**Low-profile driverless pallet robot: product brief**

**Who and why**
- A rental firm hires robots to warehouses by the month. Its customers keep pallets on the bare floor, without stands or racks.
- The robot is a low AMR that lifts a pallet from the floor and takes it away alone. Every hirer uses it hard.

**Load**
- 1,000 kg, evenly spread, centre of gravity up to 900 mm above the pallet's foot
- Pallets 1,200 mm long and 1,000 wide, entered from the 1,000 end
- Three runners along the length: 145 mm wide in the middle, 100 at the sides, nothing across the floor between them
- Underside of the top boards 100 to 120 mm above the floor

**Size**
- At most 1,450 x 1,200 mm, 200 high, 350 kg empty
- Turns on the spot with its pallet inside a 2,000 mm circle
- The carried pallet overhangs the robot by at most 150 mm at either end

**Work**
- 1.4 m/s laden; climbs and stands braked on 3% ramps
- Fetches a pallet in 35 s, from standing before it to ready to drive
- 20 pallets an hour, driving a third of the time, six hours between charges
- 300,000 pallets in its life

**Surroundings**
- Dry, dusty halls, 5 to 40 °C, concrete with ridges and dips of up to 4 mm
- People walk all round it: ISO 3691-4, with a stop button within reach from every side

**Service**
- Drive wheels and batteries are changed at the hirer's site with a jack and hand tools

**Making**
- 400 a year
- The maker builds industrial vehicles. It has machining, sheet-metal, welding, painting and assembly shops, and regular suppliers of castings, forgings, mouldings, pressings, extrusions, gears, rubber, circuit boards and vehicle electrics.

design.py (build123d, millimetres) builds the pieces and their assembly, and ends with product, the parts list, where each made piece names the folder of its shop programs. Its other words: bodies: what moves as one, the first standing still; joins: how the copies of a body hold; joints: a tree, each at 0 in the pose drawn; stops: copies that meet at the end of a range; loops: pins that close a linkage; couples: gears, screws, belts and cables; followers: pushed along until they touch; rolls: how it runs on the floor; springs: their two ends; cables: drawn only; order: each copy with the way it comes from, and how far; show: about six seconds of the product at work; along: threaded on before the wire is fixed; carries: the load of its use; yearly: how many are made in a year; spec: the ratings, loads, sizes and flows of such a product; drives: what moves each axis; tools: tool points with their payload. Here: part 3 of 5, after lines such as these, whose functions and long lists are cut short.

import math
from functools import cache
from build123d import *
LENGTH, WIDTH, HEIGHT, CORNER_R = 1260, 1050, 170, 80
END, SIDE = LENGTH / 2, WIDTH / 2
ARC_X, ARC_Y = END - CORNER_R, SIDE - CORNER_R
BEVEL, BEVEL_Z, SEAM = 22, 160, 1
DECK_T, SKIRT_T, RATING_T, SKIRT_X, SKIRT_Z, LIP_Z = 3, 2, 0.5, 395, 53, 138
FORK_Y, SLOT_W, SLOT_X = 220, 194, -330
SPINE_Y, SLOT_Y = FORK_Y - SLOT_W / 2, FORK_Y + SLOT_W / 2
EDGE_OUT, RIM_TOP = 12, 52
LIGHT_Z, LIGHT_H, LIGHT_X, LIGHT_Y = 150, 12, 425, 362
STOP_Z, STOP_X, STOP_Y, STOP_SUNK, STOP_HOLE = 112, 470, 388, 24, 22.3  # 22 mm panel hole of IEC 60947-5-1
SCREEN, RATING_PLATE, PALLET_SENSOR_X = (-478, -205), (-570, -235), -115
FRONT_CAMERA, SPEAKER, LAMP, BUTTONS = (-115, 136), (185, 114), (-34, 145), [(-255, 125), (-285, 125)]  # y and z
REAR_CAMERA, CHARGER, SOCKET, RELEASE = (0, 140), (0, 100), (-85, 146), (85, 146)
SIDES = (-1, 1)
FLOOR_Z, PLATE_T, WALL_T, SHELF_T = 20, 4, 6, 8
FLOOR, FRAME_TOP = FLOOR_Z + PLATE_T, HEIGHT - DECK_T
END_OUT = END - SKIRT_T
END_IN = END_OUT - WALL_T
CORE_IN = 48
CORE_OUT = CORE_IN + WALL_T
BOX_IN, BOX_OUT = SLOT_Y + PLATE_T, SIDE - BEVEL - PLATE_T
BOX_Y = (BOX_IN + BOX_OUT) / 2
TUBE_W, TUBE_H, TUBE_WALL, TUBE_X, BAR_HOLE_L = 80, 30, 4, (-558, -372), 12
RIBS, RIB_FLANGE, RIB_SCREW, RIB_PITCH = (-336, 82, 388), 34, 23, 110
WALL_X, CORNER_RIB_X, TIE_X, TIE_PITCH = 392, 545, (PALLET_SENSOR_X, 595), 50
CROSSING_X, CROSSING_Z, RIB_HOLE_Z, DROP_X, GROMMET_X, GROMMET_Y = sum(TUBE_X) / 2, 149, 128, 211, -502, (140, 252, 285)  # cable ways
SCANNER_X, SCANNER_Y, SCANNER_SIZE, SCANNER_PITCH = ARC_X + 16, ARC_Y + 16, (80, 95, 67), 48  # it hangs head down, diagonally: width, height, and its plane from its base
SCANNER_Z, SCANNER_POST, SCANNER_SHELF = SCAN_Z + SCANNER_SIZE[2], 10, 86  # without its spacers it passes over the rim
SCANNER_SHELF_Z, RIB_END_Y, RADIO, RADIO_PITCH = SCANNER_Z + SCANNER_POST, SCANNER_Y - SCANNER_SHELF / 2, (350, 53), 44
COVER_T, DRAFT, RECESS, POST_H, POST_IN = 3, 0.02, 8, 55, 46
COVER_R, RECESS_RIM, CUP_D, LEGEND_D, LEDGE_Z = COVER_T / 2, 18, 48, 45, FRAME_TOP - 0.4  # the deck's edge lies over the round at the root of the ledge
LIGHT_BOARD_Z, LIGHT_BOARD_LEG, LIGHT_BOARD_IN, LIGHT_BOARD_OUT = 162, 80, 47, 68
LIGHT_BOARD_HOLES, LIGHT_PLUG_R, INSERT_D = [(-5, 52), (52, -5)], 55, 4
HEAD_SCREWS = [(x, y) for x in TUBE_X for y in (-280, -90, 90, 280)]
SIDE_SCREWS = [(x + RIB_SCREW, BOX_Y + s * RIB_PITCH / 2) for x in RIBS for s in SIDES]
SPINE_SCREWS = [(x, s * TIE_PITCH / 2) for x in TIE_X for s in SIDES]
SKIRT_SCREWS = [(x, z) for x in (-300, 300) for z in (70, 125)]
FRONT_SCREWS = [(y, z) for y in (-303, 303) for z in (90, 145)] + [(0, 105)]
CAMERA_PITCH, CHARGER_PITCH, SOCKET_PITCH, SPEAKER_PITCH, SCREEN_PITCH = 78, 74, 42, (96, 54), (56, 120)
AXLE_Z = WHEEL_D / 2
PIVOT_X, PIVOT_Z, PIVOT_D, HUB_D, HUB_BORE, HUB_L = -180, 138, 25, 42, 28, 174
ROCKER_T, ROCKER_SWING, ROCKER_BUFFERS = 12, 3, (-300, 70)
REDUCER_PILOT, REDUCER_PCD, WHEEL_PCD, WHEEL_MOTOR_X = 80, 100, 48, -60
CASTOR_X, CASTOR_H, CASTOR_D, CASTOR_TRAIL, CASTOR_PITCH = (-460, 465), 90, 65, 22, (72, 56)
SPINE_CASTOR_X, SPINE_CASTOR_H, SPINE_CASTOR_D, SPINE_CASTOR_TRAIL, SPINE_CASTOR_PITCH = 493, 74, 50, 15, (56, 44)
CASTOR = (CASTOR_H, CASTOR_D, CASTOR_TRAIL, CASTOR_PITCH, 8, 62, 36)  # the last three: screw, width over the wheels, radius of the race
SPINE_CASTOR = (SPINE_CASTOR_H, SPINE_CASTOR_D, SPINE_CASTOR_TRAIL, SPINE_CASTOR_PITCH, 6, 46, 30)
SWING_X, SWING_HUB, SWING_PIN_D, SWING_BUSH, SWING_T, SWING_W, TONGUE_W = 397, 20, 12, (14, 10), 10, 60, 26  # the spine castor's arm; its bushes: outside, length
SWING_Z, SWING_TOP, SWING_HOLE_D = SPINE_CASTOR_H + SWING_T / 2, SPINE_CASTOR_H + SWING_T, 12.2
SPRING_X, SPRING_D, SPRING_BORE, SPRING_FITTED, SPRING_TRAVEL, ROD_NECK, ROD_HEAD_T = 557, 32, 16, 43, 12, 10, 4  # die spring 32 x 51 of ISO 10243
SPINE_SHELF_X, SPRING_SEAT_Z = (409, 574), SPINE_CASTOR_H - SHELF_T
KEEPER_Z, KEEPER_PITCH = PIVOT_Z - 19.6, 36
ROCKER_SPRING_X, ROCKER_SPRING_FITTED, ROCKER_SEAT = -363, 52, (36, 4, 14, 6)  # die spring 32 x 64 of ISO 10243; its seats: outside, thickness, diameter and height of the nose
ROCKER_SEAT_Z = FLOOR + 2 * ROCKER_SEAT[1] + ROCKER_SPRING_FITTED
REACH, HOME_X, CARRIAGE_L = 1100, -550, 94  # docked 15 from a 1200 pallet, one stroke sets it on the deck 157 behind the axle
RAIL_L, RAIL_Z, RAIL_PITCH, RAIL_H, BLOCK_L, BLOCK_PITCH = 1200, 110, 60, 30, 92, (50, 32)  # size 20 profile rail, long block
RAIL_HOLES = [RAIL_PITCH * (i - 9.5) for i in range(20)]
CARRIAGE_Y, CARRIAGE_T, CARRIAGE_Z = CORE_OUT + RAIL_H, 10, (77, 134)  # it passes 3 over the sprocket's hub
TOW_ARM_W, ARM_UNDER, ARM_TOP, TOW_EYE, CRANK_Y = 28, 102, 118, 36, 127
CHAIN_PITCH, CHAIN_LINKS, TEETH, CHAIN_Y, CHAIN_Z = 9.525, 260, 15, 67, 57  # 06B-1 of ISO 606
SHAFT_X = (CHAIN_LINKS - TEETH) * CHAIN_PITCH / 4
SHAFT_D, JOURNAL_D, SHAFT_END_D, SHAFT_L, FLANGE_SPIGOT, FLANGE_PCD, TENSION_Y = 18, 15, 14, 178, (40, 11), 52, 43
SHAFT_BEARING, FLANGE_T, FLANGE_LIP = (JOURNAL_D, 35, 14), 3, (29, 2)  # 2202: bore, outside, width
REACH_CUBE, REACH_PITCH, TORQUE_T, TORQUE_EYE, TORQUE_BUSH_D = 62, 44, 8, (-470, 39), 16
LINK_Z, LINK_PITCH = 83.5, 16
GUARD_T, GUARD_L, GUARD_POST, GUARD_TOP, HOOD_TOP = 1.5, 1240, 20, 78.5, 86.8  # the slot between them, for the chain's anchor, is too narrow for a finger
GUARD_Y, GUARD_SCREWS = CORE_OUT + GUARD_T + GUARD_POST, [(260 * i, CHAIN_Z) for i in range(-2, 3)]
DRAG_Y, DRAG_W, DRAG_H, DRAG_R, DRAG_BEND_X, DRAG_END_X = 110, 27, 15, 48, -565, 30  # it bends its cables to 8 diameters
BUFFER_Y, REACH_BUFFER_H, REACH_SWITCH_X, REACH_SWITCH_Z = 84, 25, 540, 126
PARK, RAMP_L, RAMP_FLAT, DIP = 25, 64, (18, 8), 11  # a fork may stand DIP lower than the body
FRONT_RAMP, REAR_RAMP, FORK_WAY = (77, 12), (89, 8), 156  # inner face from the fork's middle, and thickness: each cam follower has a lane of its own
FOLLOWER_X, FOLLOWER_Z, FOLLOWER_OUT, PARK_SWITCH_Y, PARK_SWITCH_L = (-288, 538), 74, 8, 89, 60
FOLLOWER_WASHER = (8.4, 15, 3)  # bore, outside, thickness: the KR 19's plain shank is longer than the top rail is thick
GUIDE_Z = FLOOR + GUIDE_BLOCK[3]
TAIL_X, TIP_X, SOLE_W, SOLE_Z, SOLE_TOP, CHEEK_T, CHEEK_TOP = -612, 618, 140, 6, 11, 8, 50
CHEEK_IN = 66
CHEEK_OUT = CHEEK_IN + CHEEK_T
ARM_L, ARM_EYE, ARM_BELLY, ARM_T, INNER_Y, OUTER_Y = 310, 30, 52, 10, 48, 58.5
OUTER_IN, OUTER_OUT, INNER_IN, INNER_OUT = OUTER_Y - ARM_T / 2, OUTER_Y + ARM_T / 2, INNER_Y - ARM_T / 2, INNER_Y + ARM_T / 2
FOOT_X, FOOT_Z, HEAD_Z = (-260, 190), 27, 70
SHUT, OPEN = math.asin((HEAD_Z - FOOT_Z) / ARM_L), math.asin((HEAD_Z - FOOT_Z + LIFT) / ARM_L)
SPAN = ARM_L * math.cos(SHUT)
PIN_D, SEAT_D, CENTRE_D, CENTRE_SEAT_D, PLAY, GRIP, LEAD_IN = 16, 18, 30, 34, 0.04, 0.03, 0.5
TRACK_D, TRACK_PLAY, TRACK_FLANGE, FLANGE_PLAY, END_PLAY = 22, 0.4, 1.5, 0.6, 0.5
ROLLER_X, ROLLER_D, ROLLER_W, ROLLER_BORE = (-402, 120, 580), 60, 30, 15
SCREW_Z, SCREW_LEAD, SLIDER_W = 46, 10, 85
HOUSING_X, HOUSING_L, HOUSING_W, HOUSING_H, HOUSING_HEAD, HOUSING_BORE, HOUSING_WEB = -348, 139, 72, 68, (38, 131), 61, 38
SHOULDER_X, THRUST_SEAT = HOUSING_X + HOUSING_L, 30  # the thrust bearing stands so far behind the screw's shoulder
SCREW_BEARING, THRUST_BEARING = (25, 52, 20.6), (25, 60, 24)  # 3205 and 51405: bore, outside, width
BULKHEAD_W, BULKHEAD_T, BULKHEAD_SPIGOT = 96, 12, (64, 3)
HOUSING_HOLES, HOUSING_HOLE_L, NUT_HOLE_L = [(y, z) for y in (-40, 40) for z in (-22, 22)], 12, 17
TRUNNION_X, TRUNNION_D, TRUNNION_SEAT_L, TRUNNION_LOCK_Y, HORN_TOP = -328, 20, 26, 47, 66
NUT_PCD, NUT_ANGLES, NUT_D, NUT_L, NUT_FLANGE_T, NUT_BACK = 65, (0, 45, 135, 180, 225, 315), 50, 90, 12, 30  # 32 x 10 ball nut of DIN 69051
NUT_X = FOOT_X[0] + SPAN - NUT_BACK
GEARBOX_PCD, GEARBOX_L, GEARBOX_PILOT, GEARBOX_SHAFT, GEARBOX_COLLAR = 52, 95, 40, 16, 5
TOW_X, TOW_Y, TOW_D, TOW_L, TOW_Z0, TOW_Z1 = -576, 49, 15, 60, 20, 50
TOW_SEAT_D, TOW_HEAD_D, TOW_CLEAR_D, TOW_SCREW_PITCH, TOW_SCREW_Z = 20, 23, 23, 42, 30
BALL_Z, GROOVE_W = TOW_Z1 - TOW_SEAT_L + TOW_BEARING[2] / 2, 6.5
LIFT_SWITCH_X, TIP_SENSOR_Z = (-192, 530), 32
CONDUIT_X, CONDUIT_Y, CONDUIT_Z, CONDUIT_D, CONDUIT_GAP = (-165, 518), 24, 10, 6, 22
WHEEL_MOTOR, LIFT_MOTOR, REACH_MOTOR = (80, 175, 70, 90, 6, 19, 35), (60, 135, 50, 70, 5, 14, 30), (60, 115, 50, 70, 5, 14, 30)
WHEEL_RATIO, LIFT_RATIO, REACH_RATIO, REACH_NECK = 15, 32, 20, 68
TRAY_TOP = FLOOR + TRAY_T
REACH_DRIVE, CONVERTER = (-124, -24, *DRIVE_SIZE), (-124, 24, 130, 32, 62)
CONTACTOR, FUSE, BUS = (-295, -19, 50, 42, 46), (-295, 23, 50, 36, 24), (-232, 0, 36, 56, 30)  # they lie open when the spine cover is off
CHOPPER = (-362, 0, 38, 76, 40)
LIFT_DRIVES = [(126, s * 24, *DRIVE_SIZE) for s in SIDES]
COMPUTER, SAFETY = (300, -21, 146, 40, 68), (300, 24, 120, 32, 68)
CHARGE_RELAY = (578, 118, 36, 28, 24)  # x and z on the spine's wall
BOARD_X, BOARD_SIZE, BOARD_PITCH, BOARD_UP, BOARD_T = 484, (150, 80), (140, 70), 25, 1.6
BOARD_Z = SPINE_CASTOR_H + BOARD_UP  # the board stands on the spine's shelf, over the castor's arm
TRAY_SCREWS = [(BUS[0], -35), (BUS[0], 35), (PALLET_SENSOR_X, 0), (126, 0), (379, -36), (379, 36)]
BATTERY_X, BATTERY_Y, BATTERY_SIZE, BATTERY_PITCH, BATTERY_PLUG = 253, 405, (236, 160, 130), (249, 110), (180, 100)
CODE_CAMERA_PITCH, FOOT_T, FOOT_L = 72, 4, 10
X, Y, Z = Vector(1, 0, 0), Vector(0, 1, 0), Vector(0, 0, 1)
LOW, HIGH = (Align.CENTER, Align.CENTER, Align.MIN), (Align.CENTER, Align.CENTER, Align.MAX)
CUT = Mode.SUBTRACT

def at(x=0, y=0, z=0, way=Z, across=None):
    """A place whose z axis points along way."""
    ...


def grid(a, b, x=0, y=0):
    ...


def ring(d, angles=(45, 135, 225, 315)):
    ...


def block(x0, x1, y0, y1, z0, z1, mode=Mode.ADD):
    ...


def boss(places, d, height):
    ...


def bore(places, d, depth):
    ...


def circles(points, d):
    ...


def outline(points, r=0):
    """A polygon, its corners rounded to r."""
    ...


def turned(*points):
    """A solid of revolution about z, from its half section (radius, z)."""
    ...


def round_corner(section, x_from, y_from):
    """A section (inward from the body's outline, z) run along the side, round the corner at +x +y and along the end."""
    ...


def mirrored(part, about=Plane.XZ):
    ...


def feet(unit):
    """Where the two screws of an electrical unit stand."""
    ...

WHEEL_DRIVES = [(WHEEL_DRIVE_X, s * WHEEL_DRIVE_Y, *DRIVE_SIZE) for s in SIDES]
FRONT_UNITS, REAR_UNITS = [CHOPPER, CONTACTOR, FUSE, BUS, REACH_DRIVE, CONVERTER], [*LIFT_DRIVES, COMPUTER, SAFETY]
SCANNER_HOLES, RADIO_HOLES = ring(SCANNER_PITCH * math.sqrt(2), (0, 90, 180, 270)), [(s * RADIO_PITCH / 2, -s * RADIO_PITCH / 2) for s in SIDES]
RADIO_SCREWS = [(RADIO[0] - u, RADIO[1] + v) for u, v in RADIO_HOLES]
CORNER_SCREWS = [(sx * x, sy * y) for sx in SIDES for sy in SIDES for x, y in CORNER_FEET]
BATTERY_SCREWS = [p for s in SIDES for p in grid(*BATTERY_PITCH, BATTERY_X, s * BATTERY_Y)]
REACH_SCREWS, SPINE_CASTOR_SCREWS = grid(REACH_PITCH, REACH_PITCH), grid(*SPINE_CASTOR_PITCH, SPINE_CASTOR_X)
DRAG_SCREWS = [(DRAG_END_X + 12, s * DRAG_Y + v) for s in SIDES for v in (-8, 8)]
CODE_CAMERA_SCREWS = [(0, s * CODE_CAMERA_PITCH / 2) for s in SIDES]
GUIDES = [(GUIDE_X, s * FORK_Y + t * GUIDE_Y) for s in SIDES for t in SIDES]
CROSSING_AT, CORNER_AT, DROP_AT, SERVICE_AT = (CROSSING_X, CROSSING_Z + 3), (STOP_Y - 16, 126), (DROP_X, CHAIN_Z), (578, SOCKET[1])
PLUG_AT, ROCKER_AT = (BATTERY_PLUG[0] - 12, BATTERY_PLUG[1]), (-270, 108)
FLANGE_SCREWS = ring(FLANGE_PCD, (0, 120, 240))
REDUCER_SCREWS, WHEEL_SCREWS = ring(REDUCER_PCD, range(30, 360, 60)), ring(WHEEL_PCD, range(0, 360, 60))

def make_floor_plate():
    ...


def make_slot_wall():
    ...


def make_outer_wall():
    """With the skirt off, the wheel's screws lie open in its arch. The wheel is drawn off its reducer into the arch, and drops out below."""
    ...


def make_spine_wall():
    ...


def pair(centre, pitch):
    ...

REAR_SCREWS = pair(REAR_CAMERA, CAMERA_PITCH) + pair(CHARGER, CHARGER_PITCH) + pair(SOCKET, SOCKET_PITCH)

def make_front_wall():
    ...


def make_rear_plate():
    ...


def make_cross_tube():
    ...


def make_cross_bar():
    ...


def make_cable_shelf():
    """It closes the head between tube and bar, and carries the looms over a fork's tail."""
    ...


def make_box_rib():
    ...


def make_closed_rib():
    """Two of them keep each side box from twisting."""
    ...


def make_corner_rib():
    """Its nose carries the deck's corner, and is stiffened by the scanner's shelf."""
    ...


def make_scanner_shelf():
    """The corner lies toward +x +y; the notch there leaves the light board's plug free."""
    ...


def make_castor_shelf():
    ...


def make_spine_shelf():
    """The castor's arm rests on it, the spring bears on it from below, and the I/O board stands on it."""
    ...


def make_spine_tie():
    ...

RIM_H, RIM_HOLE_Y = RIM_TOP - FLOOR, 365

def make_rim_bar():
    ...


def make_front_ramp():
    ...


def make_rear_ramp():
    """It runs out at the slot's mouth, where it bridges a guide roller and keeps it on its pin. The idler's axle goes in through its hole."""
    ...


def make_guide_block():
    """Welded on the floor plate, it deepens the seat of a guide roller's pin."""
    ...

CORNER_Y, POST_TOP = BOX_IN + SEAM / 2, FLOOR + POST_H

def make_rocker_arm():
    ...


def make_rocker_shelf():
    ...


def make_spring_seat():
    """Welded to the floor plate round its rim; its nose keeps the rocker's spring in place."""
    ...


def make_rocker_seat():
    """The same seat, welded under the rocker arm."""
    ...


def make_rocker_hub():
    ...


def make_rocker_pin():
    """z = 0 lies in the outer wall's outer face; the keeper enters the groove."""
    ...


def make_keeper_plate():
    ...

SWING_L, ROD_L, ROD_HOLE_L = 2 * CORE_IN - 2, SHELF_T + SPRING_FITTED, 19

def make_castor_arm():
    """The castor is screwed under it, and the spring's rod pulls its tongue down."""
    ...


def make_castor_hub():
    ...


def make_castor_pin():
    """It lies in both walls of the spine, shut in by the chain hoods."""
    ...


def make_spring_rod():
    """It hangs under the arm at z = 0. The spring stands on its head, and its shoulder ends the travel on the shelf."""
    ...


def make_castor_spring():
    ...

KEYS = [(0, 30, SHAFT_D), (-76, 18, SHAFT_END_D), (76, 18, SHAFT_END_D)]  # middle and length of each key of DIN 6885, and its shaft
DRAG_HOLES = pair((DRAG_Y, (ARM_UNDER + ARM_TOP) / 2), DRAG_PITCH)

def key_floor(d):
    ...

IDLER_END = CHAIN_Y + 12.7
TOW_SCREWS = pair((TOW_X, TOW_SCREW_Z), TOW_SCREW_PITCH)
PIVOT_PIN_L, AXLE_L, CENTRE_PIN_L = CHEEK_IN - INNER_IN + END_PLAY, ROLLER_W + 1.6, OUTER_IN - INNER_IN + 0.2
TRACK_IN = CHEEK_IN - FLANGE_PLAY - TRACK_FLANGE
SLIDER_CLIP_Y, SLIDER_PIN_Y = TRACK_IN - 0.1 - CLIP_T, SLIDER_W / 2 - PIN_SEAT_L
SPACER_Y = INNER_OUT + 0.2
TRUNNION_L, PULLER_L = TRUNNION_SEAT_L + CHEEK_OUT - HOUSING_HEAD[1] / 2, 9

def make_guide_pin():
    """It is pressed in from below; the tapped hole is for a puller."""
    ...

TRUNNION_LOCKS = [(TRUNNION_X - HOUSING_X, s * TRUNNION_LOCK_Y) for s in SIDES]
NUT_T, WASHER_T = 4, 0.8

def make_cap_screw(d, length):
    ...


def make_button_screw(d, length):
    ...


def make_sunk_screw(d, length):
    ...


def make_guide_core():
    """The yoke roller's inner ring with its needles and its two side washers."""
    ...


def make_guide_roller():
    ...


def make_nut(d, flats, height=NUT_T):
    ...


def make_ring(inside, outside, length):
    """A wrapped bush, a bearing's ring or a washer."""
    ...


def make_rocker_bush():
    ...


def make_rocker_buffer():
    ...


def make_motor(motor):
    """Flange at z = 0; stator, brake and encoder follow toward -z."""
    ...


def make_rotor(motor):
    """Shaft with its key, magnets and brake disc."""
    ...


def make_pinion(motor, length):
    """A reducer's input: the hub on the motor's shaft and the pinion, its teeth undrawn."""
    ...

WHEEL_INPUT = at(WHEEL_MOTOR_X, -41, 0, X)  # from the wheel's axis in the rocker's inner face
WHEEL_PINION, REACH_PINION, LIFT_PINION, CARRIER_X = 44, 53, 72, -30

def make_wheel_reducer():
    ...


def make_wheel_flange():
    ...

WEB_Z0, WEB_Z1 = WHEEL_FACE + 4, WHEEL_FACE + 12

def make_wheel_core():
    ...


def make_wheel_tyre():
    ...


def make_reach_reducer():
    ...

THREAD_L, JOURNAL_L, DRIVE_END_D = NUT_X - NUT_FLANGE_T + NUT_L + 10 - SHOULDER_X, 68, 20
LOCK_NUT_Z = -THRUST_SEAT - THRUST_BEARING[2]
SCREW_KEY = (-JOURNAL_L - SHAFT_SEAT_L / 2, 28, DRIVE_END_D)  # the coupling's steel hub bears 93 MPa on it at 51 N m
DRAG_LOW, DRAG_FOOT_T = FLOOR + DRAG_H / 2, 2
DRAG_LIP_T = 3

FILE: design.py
# ================================================================ Castors and rollers
@cache
def make_castor_plate(castor):
    h, _, _, pitch, screw, _, race = castor
    with BuildPart() as piece:
        with BuildSketch(Plane.XY.offset(h)):
            RectangleRounded(pitch[0] + 2.5 * screw, pitch[1] + 2.5 * screw, screw)
            circles(grid(*pitch), screw)
        extrude(amount=-8)
        add(turned((0, h - 18), (race - 8, h - 18), (race - 8, h - 14), (race - 12, h - 14), (race - 12, h - 8), (0, h - 8)))
    return piece.part


@cache
def make_castor_fork(castor):
    h, d, trail, _, _, _, race = castor
    axle, under = d / 2, h - 22
    with BuildPart() as piece:
        add(turned((0, under), (race, under), (race, h - 8.2), (race - 11.95, h - 8.2), (race - 11.95, h - 13.95), (race - 7.95, h - 13.95), (race - 7.95, h - 18.05), (0, h - 18.05)))
        with BuildSketch(Plane.XZ):
            Polygon((10 - race, under), (trail - 13, axle - 6), (trail + 14, axle), (race - 1, under), align=None)
            with Locations((trail, axle)):
                Circle(15)
            circles([(trail, axle)], 14.1)
        extrude(amount=6, both=True)
    return piece.part


@cache
def make_castor_wheels(castor):
    r, w = castor[1] / 2, castor[5] / 2
    half = [(7, 6.2), (r - 2, 6.2), (r, 8), (r, w - 2), (r - 2, w), (r - 10, w), (r - 12, w - 4), (9, w - 4), (9, w - 1), (0, w - 1)]
    return turned(*half, *[(x, -z) for x, z in reversed(half)])


@cache
def make_floor_roller():
    r, a = ROLLER_D / 2, ROLLER_BORE / 2
    return turned((a, 0.2), (11, 0.2), (11, 1.5), (21, 1.5), (21, 1), (r - 1.5, 1), (r, 2.5), (r, ROLLER_W - 0.5), (r - 1.5, ROLLER_W + 1), (21, ROLLER_W + 1),
                  (21, ROLLER_W), (11, ROLLER_W), (11, ROLLER_W + 1), (a, ROLLER_W + 1))


EDGE_H = RIM_TOP - FLOOR_Z
EDGE_SECTION = [(u, s * v) for s in SIDES for u, v in ((SKIRT_T, EDGE_H / 2), (5 - EDGE_OUT, EDGE_H / 2), (1 - EDGE_OUT, EDGE_H / 2 - 3), (-EDGE_OUT, EDGE_H / 2 - 7))[::-s]]


@cache
def make_safety_edge():
    with BuildPart() as piece:
        add(round_corner(EDGE_SECTION, 0, SLOT_Y))
        add(mirrored(round_corner(EDGE_SECTION, 0, SEAM / 2), Plane.YZ))
    return piece.part


@cache
def make_rear_edge():
    """Across the spine's end"""
    with BuildPart() as piece:
        extrude(Plane.XZ * outline([(END - u, z) for u, z in EDGE_SECTION]), amount=SPINE_Y, both=True)
    return piece.part


# ================================================================ Electrical units
@cache
def make_unit(length, width, height, fins=0):
    """A case on two feet, with its terminals along the top."""
    with BuildPart() as piece:
        with BuildSketch():
            RectangleRounded(length, width, 2)
        extrude(amount=height)
        block(-length / 2 - FOOT_L, length / 2 + FOOT_L, -8, 8, 0, FOOT_T)
        bore([at(x, y, FOOT_T) for x, y in feet((0, 0, length))], 4.5, FOOT_T)
        for s in SIDES:
            block(s * 3, s * (length / 2 - 4), 3 - width / 2, width / 2 - 3, height, height + 8)
        if fins:
            with Locations(*[(0, s * width / 2, 10 + 7 * k) for k in range(fins) for s in SIDES]):
                Box(length - 16, 6, 3.5, mode=CUT)
    return piece.part


@cache
def make_battery():
    length, width, height = BATTERY_SIZE
    with BuildPart() as piece:
        with BuildSketch():
            RectangleRounded(length, width, 6)
        extrude(amount=height)
        for s in SIDES:  # grips
            block(s * 60, s * 95, -45, 45, height - 14, height, CUT)
            block(s * 95, s * 110, -45, 45, height - 14, height - 4, CUT)
            block(BATTERY_PLUG[0] - BATTERY_X - 12, BATTERY_PLUG[0] - BATTERY_X + 12, s * (width / 2 - 1), s * (width / 2 + 1.5), BATTERY_PLUG[1] - FLOOR - 16,
                  BATTERY_PLUG[1] - FLOOR + 16)
        block(-length / 2 - 13, length / 2 + 13, 10 - width / 2, width / 2 - 10, 0, FOOT_T)
        bore([at(x, y, FOOT_T) for x, y in grid(*BATTERY_PITCH)], 4.5, FOOT_T)
    return piece.part

@cache
def make_scanner():
    """Its base lies at z = 0, and it looks toward +x +y."""
    width, height, plane = SCANNER_SIZE
    with BuildPart() as piece:
        with BuildSketch() as plan:
            Rectangle(width, width, rotation=45)
            fillet([v for v in plan.vertices() if v.X + v.Y > 0], 20)
            fillet([v for v in plan.vertices() if v.X + v.Y < -width / 2], 6)
        extrude(amount=15 - plane)
        add(turned((0, 15 - plane), (31, 15 - plane), (35, 8 - height), (36, 8 - height), (36, 2 - height), (34, -height), (0, -height)))
        bore([at(x, y) for x, y in SCANNER_HOLES], 5, 11)
    return piece.part


@cache
def make_radio():
    with BuildPart() as piece:
        with BuildSketch():
            RectangleRounded(54, 54, 6)
        extrude(amount=30)
        boss([at(27, s * 14, 18, X) for s in SIDES], 9, 42)
        bore([at(x, y, 0, -Z) for x, y in RADIO_HOLES], 4, 8)
    return piece.part


def behind_panel(size, nose, nose_h, holes, depth=8):
    """A unit that is screwed behind a panel at z = 0; its nose stands in the panel's window."""
    with BuildPart() as piece:
        with BuildSketch():
            RectangleRounded(size[0], size[1], 4)
        extrude(amount=-size[2])
        with BuildSketch():
            RectangleRounded(*nose)
        extrude(amount=nose_h)
        bore([at(x, y) for x, y in holes], 4, depth)
    return piece.part


@cache
def make_depth_camera():
    with BuildPart() as piece:
        add(behind_panel((92, 25, 16), (62, 16, 4), WALL_T + 1, pair((0, 0), CAMERA_PITCH)))
        bore([at(x, 0, WALL_T + 1) for x in (-20, 0, 20)], 10, 0.6)
    return piece.part


@cache
def make_screen():
    return behind_panel((76, 132, 11), (65, 105, 3), DECK_T - 0.3, grid(*SCREEN_PITCH))


@cache
def make_speaker():
    with BuildPart() as piece:
        add(behind_panel((108, 66, 20), (80, 46, 10), 1, grid(*SPEAKER_PITCH), 10))
        add([Pos(x, y) * turned((0, -7), (7, -8), (18, 1), (0, 1)) for x, y in pair((0, 0), 39)], mode=CUT)
    return piece.part


@cache
def make_charge_block():
    with BuildPart() as piece:
        add(behind_panel((88, 34, 16), (56, 24, 4), WALL_T, pair((0, 0), CHARGER_PITCH)))
        for s in SIDES:
            block(s * 4, s * 25, -9, 9, WALL_T - 2, WALL_T, CUT)
            block(s * 3, s * 26, -10, 10, WALL_T - 4, WALL_T - 2, CUT)
    return piece.part


@cache
def make_charge_socket():
    with BuildPart() as piece:
        add(behind_panel((54, 28, 20), (28, 20, 4), WALL_T, pair((0, 0), SOCKET_PITCH)))
        bore([at(x, 0, WALL_T) for x in (-6, 6)], 7, 14)
    return piece.part


@cache
def make_charge_pad():
    with BuildPart() as piece:
        Box(21, 18, 3.5, align=LOW)
        Box(23, 20, 2, align=HIGH)
    return piece.part


@cache
def make_code_camera():
    with BuildPart() as piece:
        add(turned((24, 0), (41, 0), (41, 10), (32, 10), (32, 44), (0, 44), (0, 28), (8, 28), (8, 38), (24, 38)))
        block(-20, 20, -20, 20, 44, 72)
        bore([at(x, y, 0, -Z) for x, y in CODE_CAMERA_SCREWS], 4, 8)
    return piece.part


@cache
def make_barrel(d, length):
    """A threaded sensor, its face at z = 0."""
    return turned((0, -length), (d / 2 - 1.5, -length), (d / 2 - 1.5, 4 - length), (d / 2, 4 - length), (d / 2, -0.5), (d / 2 - 0.5, 0), (0, 0))


@cache
def make_panel_button():
    return turned((0, -22), (6.5, -22), (6.5, -14), (8, -14), (8, 0), (9.5, 0), (9.5, 2.5), (8.5, 3.5), (6.5, 3.5), (6.5, 3), (0, 3.5))


@cache
def make_lift_switch():
    with BuildPart() as piece:
        Box(30, 18, 10, align=LOW)
        bore([at(0, 0, 10)], 4.5, 10)
    return piece.part


@cache
def make_stop_button():
    return turned((0, -14), (11, -14), (11, 0), (14.5, 0), (14.5, 8), (9, 8), (9, 15), (15, 17), (15, 24), (13, 27), (8, 28.5), (0, 29))


@cache
def make_stop_legend():
    return turned((11.2, 0), (LEGEND_D / 2, 0), (LEGEND_D / 2, 1), (11.2, 1))


@cache
def make_stop_contacts():
    with BuildPart() as piece:
        boss([at(0, 0, -10)], 29, 10)
        block(-15, 15, -13, 13, -36, -10)
        bore([at()], 22, 11)
    return piece.part


# ================================================================ Where each copy stands; left before right, head before tip
def facing(s):
    """Turns a piece that is drawn for the right side to side s."""
    return Rot(0, 0, 0 if s > 0 else 180)


def flipped(s):
    return Rot(0 if s > 0 else 180, 0, 0)


def in_forks(places):
    return [Pos(0, s * FORK_Y, PARK) * p for s in SIDES for p in places]


def in_scissors(y, points, way=1, across=X):
    """At points of each scissor (x from its foot, z), on both of its sides, pointing outward or inward."""
    return in_forks([at(foot + x, s * y, z, way * s * Y, across) for foot in FOOT_X for s in SIDES for x, z in points])


def motor_screws(place, motor):
    return [place * at(u, v, -8, -Z) for u, v in ring(motor[3])]


FOOT, HEAD, CENTRE, SLIDE, RIDE = (0, FOOT_Z), (0, HEAD_Z), (SPAN / 2, (FOOT_Z + HEAD_Z) / 2), (SPAN, FOOT_Z), (SPAN, HEAD_Z)
RISING, FALLING = Vector(math.cos(SHUT), 0, math.sin(SHUT)), Vector(math.cos(SHUT), 0, -math.sin(SHUT))
ROCKER_IN, SHELF_Z = BOX_Y - ROCKER_T / 2, FRAME_TOP - TUBE_H + PLATE_T / 2
KEY_WAY = Vector(math.cos(math.radians(18)), 0, math.sin(math.radians(18)))
CORNERS = [(sx, sy) for sx in SIDES for sy in SIDES]
CASTORS = [(x, s * BOX_Y) for x in CASTOR_X for s in SIDES]

hubs = [at(0, s * ROCKER_IN, AXLE_Z, s * Y) for s in SIDES]
wheel_motors = [at(WHEEL_MOTOR_X, s * (ROCKER_IN + WHEEL_INPUT.position.Y), AXLE_Z, X) for s in SIDES]
reach_motor = at(REACH_NECK - SHAFT_X, 0, CHAIN_Z, -X, -Y)
cross_shaft = at(-SHAFT_X, 0, CHAIN_Z, Y, KEY_WAY)
sprockets = [at(-SHAFT_X, s * CHAIN_Y, CHAIN_Z, s * Y, KEY_WAY) for s in SIDES]
flanges = [at(-SHAFT_X, s * CORE_OUT, CHAIN_Z, s * Y) for s in SIDES]
idlers = [at(SHAFT_X, s * CHAIN_Y, CHAIN_Z, s * Y, -Z) for s in SIDES]
carriages = [Pos(HOME_X, 0, 0) * facing(s) for s in SIDES]
shoulders = in_forks([at(SHOULDER_X, 0, SCREW_Z, X)])
thrust_bearings = [p * at(0, 0, -THRUST_SEAT, -Z) for p in shoulders]
GEARBOX_X = HOUSING_X - BULKHEAD_T
lift_motors = in_forks([at(GEARBOX_X - GEARBOX_L, 0, SCREW_Z, X)])
floor_axles = in_forks([at(x, s * CHEEK_IN, ROLLER_D / 2, -s * Y, -Z) for x in ROLLER_X for s in SIDES])
scanners = [at(sx * SCANNER_X, sy * SCANNER_Y, SCANNER_Z, Z, sx * X if sx == sy else sy * Y) for sx, sy in CORNERS]
light_boards = [at(sx * ARC_X, sy * ARC_Y, LIGHT_BOARD_Z, -Z, sy * Y if sx == sy else sx * X) for sx, sy in CORNERS]
stops = [at(-END, s * STOP_Y, STOP_Z, -X) for s in SIDES] + [at(STOP_X, s * SIDE, STOP_Z, s * Y) for s in SIDES]
front_followers, rear_followers = (in_forks([at(x, s * CHEEK_OUT, FOLLOWER_Z, s * Y) for s in SIDES]) for x in FOLLOWER_X)
guides = [Pos(x, y, GUIDE_Z) for x, y in GUIDES]
guard_posts = [at(x, s * (CORE_OUT + GUARD_T), z, s * Y) for s in SIDES for x, z in GUARD_SCREWS]
charge_relay = at(CHARGE_RELAY[0], -CORE_IN, CHARGE_RELAY[1], Y)
keepers = [at(PIVOT_X, s * (SIDE - BEVEL), KEEPER_Z, s * Y) for s in SIDES]
tow_balls = [Pos(TOW_X, s * (FORK_Y - TOW_Y), PARK + BALL_Z) for s in SIDES]
track_rollers = in_scissors(TRACK_IN + TRACK_FLANGE, [SLIDE]) + in_scissors(TRACK_IN + TRACK_FLANGE, [RIDE])
pivot_pins = in_scissors(CHEEK_IN, [FOOT], -1, Z) + in_scissors(CHEEK_IN, [HEAD], -1, Z)
centre_pins = in_scissors(OUTER_IN, [CENTRE], -1)

PLACES = {
    "Floor plate": [Pos()],
    "Spine wall": [Pos(0, s * (CORE_IN + WALL_T / 2), 0) for s in SIDES],
    "Slot wall": [Pos(0, s * (SLOT_Y + PLATE_T / 2), 0) for s in SIDES],
    "Outer wall": [Pos(0, s * (BOX_OUT + PLATE_T / 2), 0) for s in SIDES],
    "Front wall": [Pos(-END_OUT, 0, 0)],
    "Rear plate": [Pos(END_IN, 0, 0)],
    "Cross tube": [Pos(TUBE_X[0], 0, FRAME_TOP - TUBE_H / 2)],
    "Cross bar": [Pos(TUBE_X[1], 0, FRAME_TOP - TUBE_H / 2)],
    "Cable shelf": [Pos(0, 0, SHELF_Z) * flipped(s) for s in SIDES],
    "Box rib": [Pos(RIBS[0], s * BOX_Y, 0) for s in SIDES],
    "Closed rib": [Pos(x, s * BOX_Y, 0) for s in SIDES for x in RIBS[1:]],
    "Corner rib": [Pos(sx * CORNER_RIB_X, 0, 0) * facing(sy) for sx, sy in CORNERS],
    "Scanner shelf": [p * Pos(0, 0, SCANNER_POST) for p in scanners],
    "Castor shelf": [Pos(CASTOR_X[1], s * BOX_Y, CASTOR_H + SHELF_T * (s < 0)) * flipped(s) for s in SIDES],
    "Spine tie": [Pos(x, 0, FRAME_TOP - WALL_T) for x in TIE_X],
    "Spine shelf": [Pos(0, 0, SPRING_SEAT_Z)],
    "Rim bar": [Pos(0, 0, FLOOR + RIM_H / 2) * flipped(s) for s in SIDES],
    "Front ramp": [Pos(FOLLOWER_X[0], s * FORK_Y + t * (FRONT_RAMP[0] + FRONT_RAMP[1] / 2), 0) for s in SIDES for t in SIDES],
    "Rear ramp": [Pos(FOLLOWER_X[1], s * FORK_Y + t * (REAR_RAMP[0] + REAR_RAMP[1] / 2), 0) for s in SIDES for t in SIDES],
    "Guide block": [Pos(x, y, FLOOR) for x, y in GUIDES],
    "Spring seat": [Pos(ROCKER_SPRING_X, s * BOX_Y, FLOOR) for s in SIDES],
    "Guide pin": guides,
    "Guide roller core": guides,
    "Guide roller": guides,
    "Park switch": [at(FOLLOWER_X[0], s * (FORK_Y + PARK_SWITCH_Y), PARK + FOLLOWER_Z, -s * Y) for s in SIDES],
    "Park switch nut": [at(FOLLOWER_X[0], s * BOX_IN, PARK + FOLLOWER_Z, s * Y) for s in SIDES],

    "Rocker arm": [Pos(0, s * BOX_Y, 0) for s in SIDES],
    "Rocker hub": [at(PIVOT_X, s * BOX_Y, PIVOT_Z, Y) for s in SIDES],
    "Rocker shelf": [Pos(x, y, CASTOR_H) for x, y in CASTORS[:2]],
    "Rocker seat": [at(ROCKER_SPRING_X, s * BOX_Y, ROCKER_SEAT_Z, -Z) for s in SIDES],
    "Rocker bush": [at(PIVOT_X, s * BOX_Y + t * HUB_L / 2, PIVOT_Z, t * Y) for s in SIDES for t in SIDES],
    "Rocker pin": [at(PIVOT_X, s * (SIDE - BEVEL), PIVOT_Z, s * Y) for s in SIDES],
    "Keeper plate": keepers,
    "Keeper screw": [p * Pos(u, v, PLATE_T) for p in keepers for u, v in pair((0, 0), KEEPER_PITCH)],
    "Rocker buffer": [Pos(x, s * BOX_Y, FLOOR) for s in SIDES for x in ROCKER_BUFFERS],
    "Rocker spring": [Pos(ROCKER_SPRING_X, s * BOX_Y, FLOOR + ROCKER_SEAT[1]) for s in SIDES],
    "Buffer screw": [at(x, s * BOX_Y, FLOOR_Z, -Z) for s in SIDES for x in ROCKER_BUFFERS],
    "Wheel reducer": [Pos(0, s * ROCKER_IN, AXLE_Z) * flipped(s) for s in SIDES],
    "Wheel reducer pinion": wheel_motors,
    "Wheel reducer flange": hubs,
    "Wheel reducer screw": [p * Pos(u, v, ROCKER_T) for p in hubs for u, v in REDUCER_SCREWS],
    "Wheel motor": wheel_motors,
    "Wheel motor rotor": wheel_motors,
    "Wheel motor screw": [q for p in wheel_motors for q in motor_screws(p, WHEEL_MOTOR)],
    "Wheel core": hubs,
    "Wheel tyre": hubs,
    "Wheel screw": [p * Pos(u, v, WEB_Z1) for p in hubs for u, v in WHEEL_SCREWS],
    "Castor plate": [Pos(x, y, 0) for x, y in CASTORS],
    "Castor fork": [Pos(x, y, 0) for x, y in CASTORS],
    "Castor wheels": [at(x + CASTOR_TRAIL, y, CASTOR_D / 2, Y) for x, y in CASTORS],
    "Castor screw": [Pos(x, y, CASTOR_H + SHELF_T) for c in CASTORS for x, y in grid(*CASTOR_PITCH, *c)],
    "Spine castor plate": [Pos(SPINE_CASTOR_X, 0, 0)],
    "Spine castor fork": [Pos(SPINE_CASTOR_X, 0, 0)],
    "Spine castor wheels": [at(SPINE_CASTOR_X + SPINE_CASTOR_TRAIL, 0, SPINE_CASTOR_D / 2, Y)],
    "Spine castor screw": [Pos(x, y, SWING_TOP) for x, y in SPINE_CASTOR_SCREWS],
    "Castor arm": [Pos(0, 0, SPINE_CASTOR_H)],
    "Castor hub": [Pos(SWING_X, 0, SWING_Z)],
    "Castor bush": [at(SWING_X, s * (SWING_L / 2 - SWING_BUSH[1]), SWING_Z, s * Y) for s in SIDES],
    "Castor pin": [at(SWING_X, 0, SWING_Z, Y)],
    "Castor spring": [Pos(SPRING_X, 0, SPRING_SEAT_Z - SPRING_FITTED)],
    "Spring rod": [Pos(SPRING_X, 0, SPINE_CASTOR_H)],
    "Spring screw": [Pos(SPRING_X, 0, SWING_TOP)],

    "Reach reducer": [Pos(-SHAFT_X, 0, CHAIN_Z)],
    "Reach reducer pinion": [reach_motor],
    "Reach reducer sleeve": [cross_shaft],
    "Reach reducer screw": [at(x - SHAFT_X, REACH_CUBE / 2 + TORQUE_T, CHAIN_Z + z, Y) for x, z in REACH_SCREWS],
    "Torque arm": [Pos(-SHAFT_X, (REACH_CUBE + TORQUE_T) / 2, CHAIN_Z)],
    "Torque bush": [at(TORQUE_EYE[0], CORE_OUT, TORQUE_EYE[1], Y)],
    "Torque screw": [at(TORQUE_EYE[0], CORE_OUT + 3, TORQUE_EYE[1], Y)],
    "Reach motor": [reach_motor],
    "Reach motor rotor": [reach_motor],
    "Reach motor screw": motor_screws(reach_motor, REACH_MOTOR),
    "Cross shaft": [cross_shaft],
    "Sleeve key": [cross_shaft * at(key_floor(SHAFT_D), 0, KEYS[0][0], X, Z)],
    "Sprocket key": [cross_shaft * at(key_floor(d), 0, z, X, Z) for z, _, d in KEYS[1:]],
    "Bearing flange": flanges,
    "Flange screw": [p * Pos(u, v, FLANGE_T) for p in flanges for u, v in FLANGE_SCREWS],
    "Shaft bearing outer": [p * Pos(0, 0, -FLANGE_SPIGOT[1]) for p in flanges],
    "Shaft bearing inner": [p * Pos(0, 0, -FLANGE_SPIGOT[1]) for p in flanges],
    "Sprocket": sprockets,
    "Sprocket set screw": [p * at(SHAFT_END_D / 2 + 8, 0, 14, X) for p in sprockets],
    "Idler axle": [at(SHAFT_X, 0, CHAIN_Z, Y)],
    "Idler sprocket": idlers,
    "Idler ring": idlers,
    "Idler clip": [at(SHAFT_X, s * IDLER_END, CHAIN_Z, s * Y, -Z) for s in SIDES],
    "Tension screw": [at(END_OUT, s * TENSION_Y, CHAIN_Z, X) for s in SIDES],
    "Chain": [at(0, s * CHAIN_Y, CHAIN_Z, -Y) for s in SIDES],
    "Chain link": carriages,
    "Chain link screw": [p * at(x, CARRIAGE_Y + CARRIAGE_T - 4.5, z, Y) for p in carriages for x, z in pair((0, LINK_Z), LINK_PITCH)],
    "Chain hood": [facing(s) for s in SIDES],
    "Guard standoff": guard_posts,
    "Chain guard": [Pos(0, s * (GUARD_Y + GUARD_T / 2), 0) for s in SIDES],
    "Guard screw": [p * Pos(0, 0, GUARD_POST + GUARD_T) for p in guard_posts],
    "Rail": [at(0, s * CORE_OUT, RAIL_Z, s * Y) for s in SIDES],
    "Rail block": [at(HOME_X, s * CORE_OUT, RAIL_Z, s * Y) for s in SIDES],
    "Rail screw": [at(x, s * (CORE_OUT + 9), RAIL_Z, s * Y) for s in SIDES for x in RAIL_HOLES],
    "Carriage": carriages,
    "Tow arm": [Pos(HOME_X, 0, (ARM_UNDER + ARM_TOP) / 2) * flipped(s) for s in SIDES],
    "Carriage screw": [p * at(x, CARRIAGE_Y + CARRIAGE_T - 5.5, z, Y) for p in carriages for x, z in grid(*BLOCK_PITCH, 0, RAIL_Z)],
    "Reach buffer": [at(e * END_IN, s * BUFFER_Y, RAIL_Z, -e * X) for e, s in CORNERS],
    "Reach switch": [at(e * REACH_SWITCH_X, CORE_OUT + 3.5, REACH_SWITCH_Z, Y) for e in SIDES],
    "Reach switch nut": [at(e * REACH_SWITCH_X, CORE_IN, REACH_SWITCH_Z, -Y) for e in SIDES],
    "Drag chain": [Pos(0, s * DRAG_Y, 0) for s in SIDES],
    "Drag chain end": [Pos(HOME_X, s * DRAG_Y, 0) for s in SIDES],
    "Drag chain screw": [Pos(x, y, FLOOR + DRAG_FOOT_T) for x, y in DRAG_SCREWS],
    "Drag end screw": [at(HOME_X + TOW_ARM_W / 2 + DRAG_LIP_T, s * y, z, X) for s in SIDES for y, z in DRAG_HOLES],
    "Tow pin": [Pos(TOW_X, s * (FORK_Y - TOW_Y), ARM_TOP) for s in SIDES],
    "Tow set screw": [at(TOW_X + (TOW_SEAT_D - PLAY) / 2 - 1 + 8, s * (FORK_Y - TOW_Y), (ARM_UNDER + ARM_TOP) / 2, X) for s in SIDES],

    "Fork sole": in_forks([Pos()]),
    "Conduit": in_forks([Pos(0, CONDUIT_Y, CONDUIT_Z)]),
    "Left fork cheek": in_forks([Pos(0, -CHEEK_IN - CHEEK_T / 2, 0)]),
    "Fork cheek": in_forks([Pos(0, CHEEK_IN + CHEEK_T / 2, 0)]),
    "Foot lug": in_forks([Pos(x, s * INNER_Y, 0) for x in FOOT_X for s in SIDES]),
    "Nose plate": in_forks([Pos(TIP_X - WALL_T, 0, 0)]),
    "Tail plate": in_forks([Pos(TAIL_X, 0, 0)]),
    "Tow block": [Pos(TOW_X, s * (FORK_Y - TOW_Y), PARK) * facing(-s) for s in SIDES],
    "Tow bush": tow_balls,
    "Tow ball": tow_balls,
    "Tow block screw": [at(x, s * (FORK_Y - CHEEK_OUT), PARK + z, -s * Y) for s in SIDES for x, z in TOW_SCREWS],
    "Floor roller": [p * Pos(0, 0, 0.2) for p in floor_axles],
    "Roller axle": floor_axles,
    "Axle clip": [p * Pos(0, 0, AXLE_L) for p in floor_axles],
    "Bulkhead": in_forks([Pos(HOUSING_X, 0, SCREW_Z)]),
    "Lift reducer": in_forks([Pos(GEARBOX_X, 0, SCREW_Z)]),
    "Lift reducer pinion": lift_motors,
    "Lift reducer shaft": in_forks([at(GEARBOX_X, 0, SCREW_Z, X)]),
    "Lift reducer screw": in_forks([at(HOUSING_X + BULKHEAD_SPIGOT[1] - 5.5, y, SCREW_Z + z, X) for y, z in ring(GEARBOX_PCD)]),
    "Lift motor": lift_motors,
    "Lift motor rotor": lift_motors,
    "Lift motor screw": [q for p in lift_motors for q in motor_screws(p, LIFT_MOTOR)],
    "Thrust housing": in_forks([Pos(HOUSING_X, 0, SCREW_Z)]),
    "Housing screw": in_forks([at(GEARBOX_X, y, SCREW_Z + z, -X) for y, z in HOUSING_HOLES]),
    "Trunnion pin": in_forks([at(TRUNNION_X, s * (CHEEK_OUT - TRUNNION_L), SCREW_Z, s * Y) for s in SIDES]),
    "Trunnion set screw": in_forks([Pos(HOUSING_X + x, y, SCREW_Z + (TRUNNION_D - PLAY) / 2 - 1.5 + 10) for x, y in TRUNNION_LOCKS]),
    "Screw bearing outer": [p * Pos(0, 0, -SCREW_BEARING[2]) for p in shoulders],
    "Screw bearing inner": [p * Pos(0, 0, -SCREW_BEARING[2]) for p in shoulders],
    "Thrust bearing seat": thrust_bearings,
    "Thrust bearing balls": [p * Pos(0, 0, THRUST_BEARING[2] / 2) for p in thrust_bearings],
    "Thrust bearing washer": [p * Pos(0, 0, LOCK_NUT_Z) for p in shoulders],
    "Lock nut": [p * Pos(0, 0, LOCK_NUT_Z - 12) for p in shoulders],
    "Coupling": in_forks([at(GEARBOX_X + GEARBOX_COLLAR, 0, SCREW_Z, X)]),
    "Ball screw": shoulders,
    "Screw key": [p * at(key_floor(DRIVE_END_D), 0, SCREW_KEY[0], X, Z) for p in shoulders],
    "Ball nut": in_forks([at(NUT_X, 0, SCREW_Z, X)]),
    "Ball nut screw": in_forks([at(NUT_X - NUT_FLANGE_T, y, SCREW_Z + z, -X) for y, z in ring(NUT_PCD, NUT_ANGLES)]),
    "Nut crosshead": in_forks([Pos(FOOT_X[0] + SPAN, 0, 0)]),
    "Tip crosshead": in_forks([Pos(FOOT_X[1] + SPAN, 0, 0)]),
    "Tie bar": in_forks([Pos(sum(FOOT_X) / 2 + SPAN, 0, SCREW_Z)]),
    "Slider pin": in_scissors(SLIDER_PIN_Y, [SLIDE]),
    "Arm clip": in_scissors(SLIDER_CLIP_Y, [SLIDE], across=Z),
    "Spacer ring": in_scissors(SPACER_Y, [SLIDE]),
    "Track roller": track_rollers,
    "Roller bush": [p * Pos(0, 0, -TRACK_FLANGE) for p in track_rollers],
    "Scissor arm": in_scissors(OUTER_Y, [CENTRE], across=RISING) + in_scissors(INNER_Y, [CENTRE], -1, FALLING),
    "Arm bush": in_scissors(OUTER_IN, [FOOT]) + in_scissors(INNER_IN, [HEAD, SLIDE]),
    "Centre bush": in_scissors(INNER_IN, [CENTRE]),
    "Centre pin": centre_pins,
    "Centre clip": [p * Pos(0, 0, CENTRE_PIN_L) for p in centre_pins],
    "Arm pin": in_scissors(OUTER_OUT, [RIDE]),
    "Pivot pin": pivot_pins,
    "Pivot clip": [p * Pos(0, 0, PIVOT_PIN_L) for p in pivot_pins],
    "Head spacer": in_scissors(SPACER_Y, [HEAD]),
    "Fork top": in_forks([Pos()]),
    "Left top rail": in_forks([Pos(0, -CHEEK_IN - CHEEK_T / 2, 0)]),
    "Top rail": in_forks([Pos(0, CHEEK_IN + CHEEK_T / 2, 0)]),
    "Cam follower": front_followers,
    "Follower washer": [p * at(0, 0, -CHEEK_T, -Z) for p in front_followers],
    "Follower nut": [p * at(0, 0, -CHEEK_T - FOLLOWER_WASHER[2], -Z) for p in front_followers],
    "Follower spacer": rear_followers,
    "Rear cam follower": [p * Pos(0, 0, FOLLOWER_OUT) for p in rear_followers],
    "Rear follower nut": [p * at(0, 0, -CHEEK_T, -Z) for p in rear_followers],
    "Lift switch": in_forks([Pos(x, 0, SOLE_TOP) for x in LIFT_SWITCH_X]),
    "Lift switch screw": in_forks([Pos(x, 0, SOLE_TOP + 10) for x in LIFT_SWITCH_X]),
    "Tip sensor": in_forks([at(TIP_X + 4, 0, TIP_SENSOR_Z, X)]),
    "Tip sensor nut": in_forks([at(TIP_X - WALL_T, 0, TIP_SENSOR_Z, -X)]),

    "Power tray": [Pos(0, 0, FLOOR)],
    "Control tray": [Pos(0, 0, FLOOR)],
    "Tray washer": [Pos(x, y, TRAY_TOP) for x, y in TRAY_SCREWS],
    "Tray screw": [Pos(x, y, TRAY_TOP + WASHER_T) for x, y in TRAY_SCREWS],
    "Contactor": [Pos(*CONTACTOR[:2], TRAY_TOP)],
    "Brake chopper": [Pos(*CHOPPER[:2], TRAY_TOP)],
    "Main fuse": [Pos(*FUSE[:2], TRAY_TOP)],
    "Bus block": [Pos(*BUS[:2], TRAY_TOP)],
    "Converter": [Pos(*CONVERTER[:2], TRAY_TOP)],
    "Servo drive": [Pos(*unit[:2], TRAY_TOP) for unit in (REACH_DRIVE, *LIFT_DRIVES)],
    "Wheel drive": [Pos(*unit[:2], FLOOR) for unit in WHEEL_DRIVES],
    "Computer": [Pos(*COMPUTER[:2], TRAY_TOP)],
    "Safety controller": [Pos(*SAFETY[:2], TRAY_TOP)],
    "Unit screw": [Pos(x, y, TRAY_TOP + FOOT_T) for unit in FRONT_UNITS + REAR_UNITS for x, y in feet(unit)],
    "Wheel drive screw": [Pos(x, y, FLOOR + FOOT_T) for unit in WHEEL_DRIVES for x, y in feet(unit)],
    "Charge relay": [charge_relay],
    "Relay screw": [at(x, FOOT_T - CORE_IN, z, Y) for x, z in feet(CHARGE_RELAY)],
    "IO board": [Pos(BOARD_X, 0, BOARD_Z)],
    "Board standoff": [Pos(x, y, SPINE_CASTOR_H) for x, y in grid(*BOARD_PITCH, BOARD_X)],
    "Board screw": [Pos(x, y, BOARD_Z + BOARD_T) for x, y in grid(*BOARD_PITCH, BOARD_X)],
    "Battery": [Pos(BATTERY_X, s * BATTERY_Y, FLOOR) for s in SIDES],
    "Battery screw": [Pos(x, y, FLOOR + FOOT_T) for x, y in BATTERY_SCREWS],
    "Laser scanner": scanners,
    "Scanner spacer": [p * Pos(u, v) for p in scanners for u, v in SCANNER_HOLES],
    "Scanner screw": [p * Pos(u, v, SCANNER_POST + WALL_T) for p in scanners for u, v in SCANNER_HOLES],
    "Radio": [at(-CORNER_RIB_X - WALL_T / 2, *RADIO, -X)],
    "Radio screw": [at(WALL_T / 2 - CORNER_RIB_X, y, z, X) for y, z in RADIO_SCREWS],
    "Floor camera": [Pos(0, 0, FLOOR)],
    "Sensor screw": [at(x, y, FLOOR_Z, -Z) for x, y in CODE_CAMERA_SCREWS],
    "Depth camera": [at(-END_IN, *FRONT_CAMERA, -X), at(END_IN, *REAR_CAMERA, X)],
    "Charge block": [at(END_IN, *CHARGER, X)],
    "Charge pad": [at(END_OUT - 2, y, z, X) for y, z in pair(CHARGER, 29)],
    "Charge socket": [at(END_IN, *SOCKET, X)],
    "Release button": [at(END_OUT, *RELEASE, X)],
    "Panel screw": [at(-END_OUT, y, z, -X) for y, z in pair(FRONT_CAMERA, CAMERA_PITCH)] + [at(END_OUT, y, z, X) for y, z in REAR_SCREWS],
    "Speaker": [at(-END_IN, *SPEAKER, -X)],
    "Speaker screw": [at(-END, y, z, -X) for y, z in grid(*SPEAKER_PITCH, *SPEAKER)],
    "Status lamp": [at(-END_OUT, *LAMP, -X)],
    "Push button": [at(-END_OUT, y, z, -X) for y, z in BUTTONS],
    "Screen": [Pos(*SCREEN, FRAME_TOP)],
    "Screen screw": [Pos(x, y, HEIGHT) for x, y in grid(*SCREEN_PITCH, *SCREEN)],
    "Pallet sensor": [Pos(PALLET_SENSOR_X, 0, HEIGHT - 0.3)],
    "Pallet sensor nut": [at(PALLET_SENSOR_X, 0, FRAME_TOP - WALL_T, -Z)],

    "Crossing trim": [at(CROSSING_AT[0], s * (SLOT_Y + PLATE_T / 2), CROSSING_AT[1], Y) for s in SIDES],
    "Corner trim": [at(sx * CORNER_RIB_X, sy * CORNER_AT[0], CORNER_AT[1], X) for sx, sy in CORNERS],
    "Drop trim": [at(DROP_X, s * (CORE_IN + WALL_T / 2), CHAIN_Z, Y) for s in SIDES],
    "Service grommet": [at(SERVICE_AT[0], s * (CORE_IN + WALL_T / 2), SERVICE_AT[1], Y) for s in SIDES],

    "Guard trim": [at(DROP_X, s * (GUARD_Y + GUARD_T / 2), CHAIN_Z, Y) for s in SIDES],
    "Plug trim": [at(PLUG_AT[0], s * (BOX_OUT + PLATE_T / 2), PLUG_AT[1], Y) for s in SIDES],
    "Rocker trim": [at(ROCKER_AT[0], s * BOX_Y, ROCKER_AT[1], Y) for s in SIDES],
    "Rib grommet": [at(RIBS[0] + PLATE_T / 2, s * BOX_Y + t * RIB_PITCH / 2, RIB_HOLE_Z, X) for s in SIDES for t in SIDES],
    "Shelf grommet": [Pos(GROMMET_X, y, SHELF_Z) for y in (*[-y for y in GROMMET_Y], GROMMET_Y[1])],

    "Front left corner": [facing(-1)],
    "Front right corner": [facing(-1)],
    "Rear left corner": [Pos()],
    "Rear right corner": [Pos()],
    "Corner standoff": [Pos(x, y, FLOOR) for x, y in CORNER_SCREWS],
    "Corner screw": [Pos(x, y, POST_TOP + COVER_T) for x, y in CORNER_SCREWS],
    "Light lens": [Pos(0, 0, LIGHT_Z) * facing(sx) * flipped(sx * sy) for sx, sy in CORNERS],
    "Light board": light_boards,
    "Light board insert": [p * Pos(u, v) for p in light_boards for u, v in LIGHT_BOARD_HOLES],
    "Light board screw": [p * Pos(u, v, BOARD_T) for p in light_boards for u, v in LIGHT_BOARD_HOLES],
    "Stop button": [p * Pos(0, 0, 1 - STOP_SUNK) for p in stops],
    "Stop legend": [p * Pos(0, 0, -STOP_SUNK) for p in stops],
    "Stop contacts": [p * Pos(0, 0, -STOP_SUNK - COVER_T) for p in stops],
    "Safety edge": [Pos(0, 0, FLOOR_Z + EDGE_H / 2) * flipped(s) for s in SIDES],
    "Rear safety edge": [Pos(0, 0, FLOOR_Z + EDGE_H / 2)],
    "Skirt standoff": [at(x, s * (SIDE - BEVEL), z, s * Y) for s in SIDES for x, z in SKIRT_SCREWS],
    "Side skirt": [Pos(0, s * SIDE, 0) * facing(-s) for s in SIDES],
    "Front skirt": [Pos(-END, 0, 0)],
    "Skirt screw": [at(x, s * SIDE, z, s * Y) for s in SIDES for x, z in SKIRT_SCREWS] + [at(-END, y, z, -X) for y, z in FRONT_SCREWS],
    "Head deck": [Pos(0, 0, FRAME_TOP)],
    "Rating plate": [Pos(*RATING_PLATE, HEIGHT)],
    "Left deck": [Pos(0, 0, FRAME_TOP)],
    "Right deck": [Pos(0, 0, FRAME_TOP)],
    "Spine cover": [Pos()],
    "Deck screw": [Pos(x, y, HEIGHT) for x, y in HEAD_SCREWS + SPINE_SCREWS + [(x, s * y) for s in SIDES for x, y in SIDE_SCREWS]],
}

if __name__ == "__main__":
    assembly = Compound(children=[
        *[place * make_floor_plate() for place in PLACES["Floor plate"]],  # Floor plate
        *[place * make_spine_wall() for place in PLACES["Spine wall"]],  # Spine wall
        *[place * make_slot_wall() for place in PLACES["Slot wall"]],  # Slot wall
        *[place * make_outer_wall() for place in PLACES["Outer wall"]],  # Outer wall
        *[place * make_front_wall() for place in PLACES["Front wall"]],  # Front wall
        *[place * make_rear_plate() for place in PLACES["Rear plate"]],  # Rear plate
        *[place * make_cross_tube() for place in PLACES["Cross tube"]],  # Cross tube
        *[place * make_cross_bar() for place in PLACES["Cross bar"]],  # Cross bar
        *[place * make_cable_shelf() for place in PLACES["Cable shelf"]],  # Cable shelf
        *[place * make_box_rib() for place in PLACES["Box rib"]],  # Box rib
        *[place * make_closed_rib() for place in PLACES["Closed rib"]],  # Closed rib
        *[place * make_corner_rib() for place in PLACES["Corner rib"]],  # Corner rib
        *[place * make_scanner_shelf() for place in PLACES["Scanner shelf"]],  # Scanner shelf
        *[place * make_castor_shelf() for place in PLACES["Castor shelf"]],  # Castor shelf
        *[place * make_spine_tie() for place in PLACES["Spine tie"]],  # Spine tie
        *[place * make_spine_shelf() for place in PLACES["Spine shelf"]],  # Spine shelf
        *[place * make_rim_bar() for place in PLACES["Rim bar"]],  # Rim bar
        *[place * make_front_ramp() for place in PLACES["Front ramp"]],  # Front ramp
        *[place * make_rear_ramp() for place in PLACES["Rear ramp"]],  # Rear ramp
        *[place * make_guide_block() for place in PLACES["Guide block"]],  # Guide block
        *[place * make_spring_seat() for place in PLACES["Spring seat"]],  # Spring seat
        *[place * make_guide_pin() for place in PLACES["Guide pin"]],  # Guide pin
        *[place * make_guide_core() for place in PLACES["Guide roller core"]],  # Guide roller core
        *[place * make_guide_roller() for place in PLACES["Guide roller"]],  # Guide roller
        *[place * make_barrel(18, PARK_SWITCH_L) for place in PLACES["Park switch"]],  # Park switch
        *[place * make_nut(18, 24) for place in PLACES["Park switch nut"]],  # Park switch nut
        *[place * make_rocker_arm() for place in PLACES["Rocker arm"]],  # Rocker arm
        *[place * make_rocker_hub() for place in PLACES["Rocker hub"]],  # Rocker hub
        *[place * make_rocker_shelf() for place in PLACES["Rocker shelf"]],  # Rocker shelf
        *[place * make_rocker_seat() for place in PLACES["Rocker seat"]],  # Rocker seat
        *[place * make_rocker_bush() for place in PLACES["Rocker bush"]],  # Rocker bush
        *[place * make_rocker_pin() for place in PLACES["Rocker pin"]],  # Rocker pin
        *[place * make_keeper_plate() for place in PLACES["Keeper plate"]],  # Keeper plate
        *[place * make_cap_screw(4, 8) for place in PLACES["Keeper screw"]],  # Keeper screw
        *[place * make_rocker_buffer() for place in PLACES["Rocker buffer"]],  # Rocker buffer
        *[place * make_ring(SPRING_BORE, SPRING_D, ROCKER_SPRING_FITTED) for place in PLACES["Rocker spring"]],  # Rocker spring
        *[place * make_button_screw(6, 10) for place in PLACES["Buffer screw"]],  # Buffer screw
        *[place * make_wheel_reducer() for place in PLACES["Wheel reducer"]],  # Wheel reducer
        *[place * make_pinion(WHEEL_MOTOR, WHEEL_PINION) for place in PLACES["Wheel reducer pinion"]],  # Wheel reducer pinion
        *[place * make_wheel_flange() for place in PLACES["Wheel reducer flange"]],  # Wheel reducer flange
        *[place * make_cap_screw(8, 25) for place in PLACES["Wheel reducer screw"]],  # Wheel reducer screw
        *[place * make_motor(WHEEL_MOTOR) for place in PLACES["Wheel motor"]],  # Wheel motor
        *[place * make_rotor(WHEEL_MOTOR) for place in PLACES["Wheel motor rotor"]],  # Wheel motor rotor
        *[place * make_cap_screw(6, 16) for place in PLACES["Wheel motor screw"]],  # Wheel motor screw
        *[place * make_wheel_core() for place in PLACES["Wheel core"]],  # Wheel core
        *[place * make_wheel_tyre() for place in PLACES["Wheel tyre"]],  # Wheel tyre
        *[place * make_cap_screw(8, 16) for place in PLACES["Wheel screw"]],  # Wheel screw
        *[place * make_castor_plate(CASTOR) for place in PLACES["Castor plate"]],  # Castor plate
        *[place * make_castor_fork(CASTOR) for place in PLACES["Castor fork"]],  # Castor fork
        *[place * make_castor_wheels(CASTOR) for place in PLACES["Castor wheels"]],  # Castor wheels
        *[place * make_cap_screw(8, 16) for place in PLACES["Castor screw"]],  # Castor screw
        *[place * make_castor_plate(SPINE_CASTOR) for place in PLACES["Spine castor plate"]],  # Spine castor plate
        *[place * make_castor_fork(SPINE_CASTOR) for place in PLACES["Spine castor fork"]],  # Spine castor fork
        *[place * make_castor_wheels(SPINE_CASTOR) for place in PLACES["Spine castor wheels"]],  # Spine castor wheels
        *[place * make_button_screw(6, 16) for place in PLACES["Spine castor screw"]],  # Spine castor screw
        *[place * make_castor_arm() for place in PLACES["Castor arm"]],  # Castor arm
        *[place * make_castor_hub() for place in PLACES["Castor hub"]],  # Castor hub
        *[place * make_ring(SWING_PIN_D, SWING_BUSH[0] + GRIP, SWING_BUSH[1]) for place in PLACES["Castor bush"]],  # Castor bush
        *[place * make_castor_pin() for place in PLACES["Castor pin"]],  # Castor pin
        *[place * make_castor_spring() for place in PLACES["Castor spring"]],  # Castor spring
        *[place * make_spring_rod() for place in PLACES["Spring rod"]],  # Spring rod
        *[place * make_sunk_screw(6, 25) for place in PLACES["Spring screw"]],  # Spring screw
        *[place * make_reach_reducer() for place in PLACES["Reach reducer"]],  # Reach reducer
        *[place * make_pinion(REACH_MOTOR, REACH_PINION) for place in PLACES["Reach reducer pinion"]],  # Reach reducer pinion
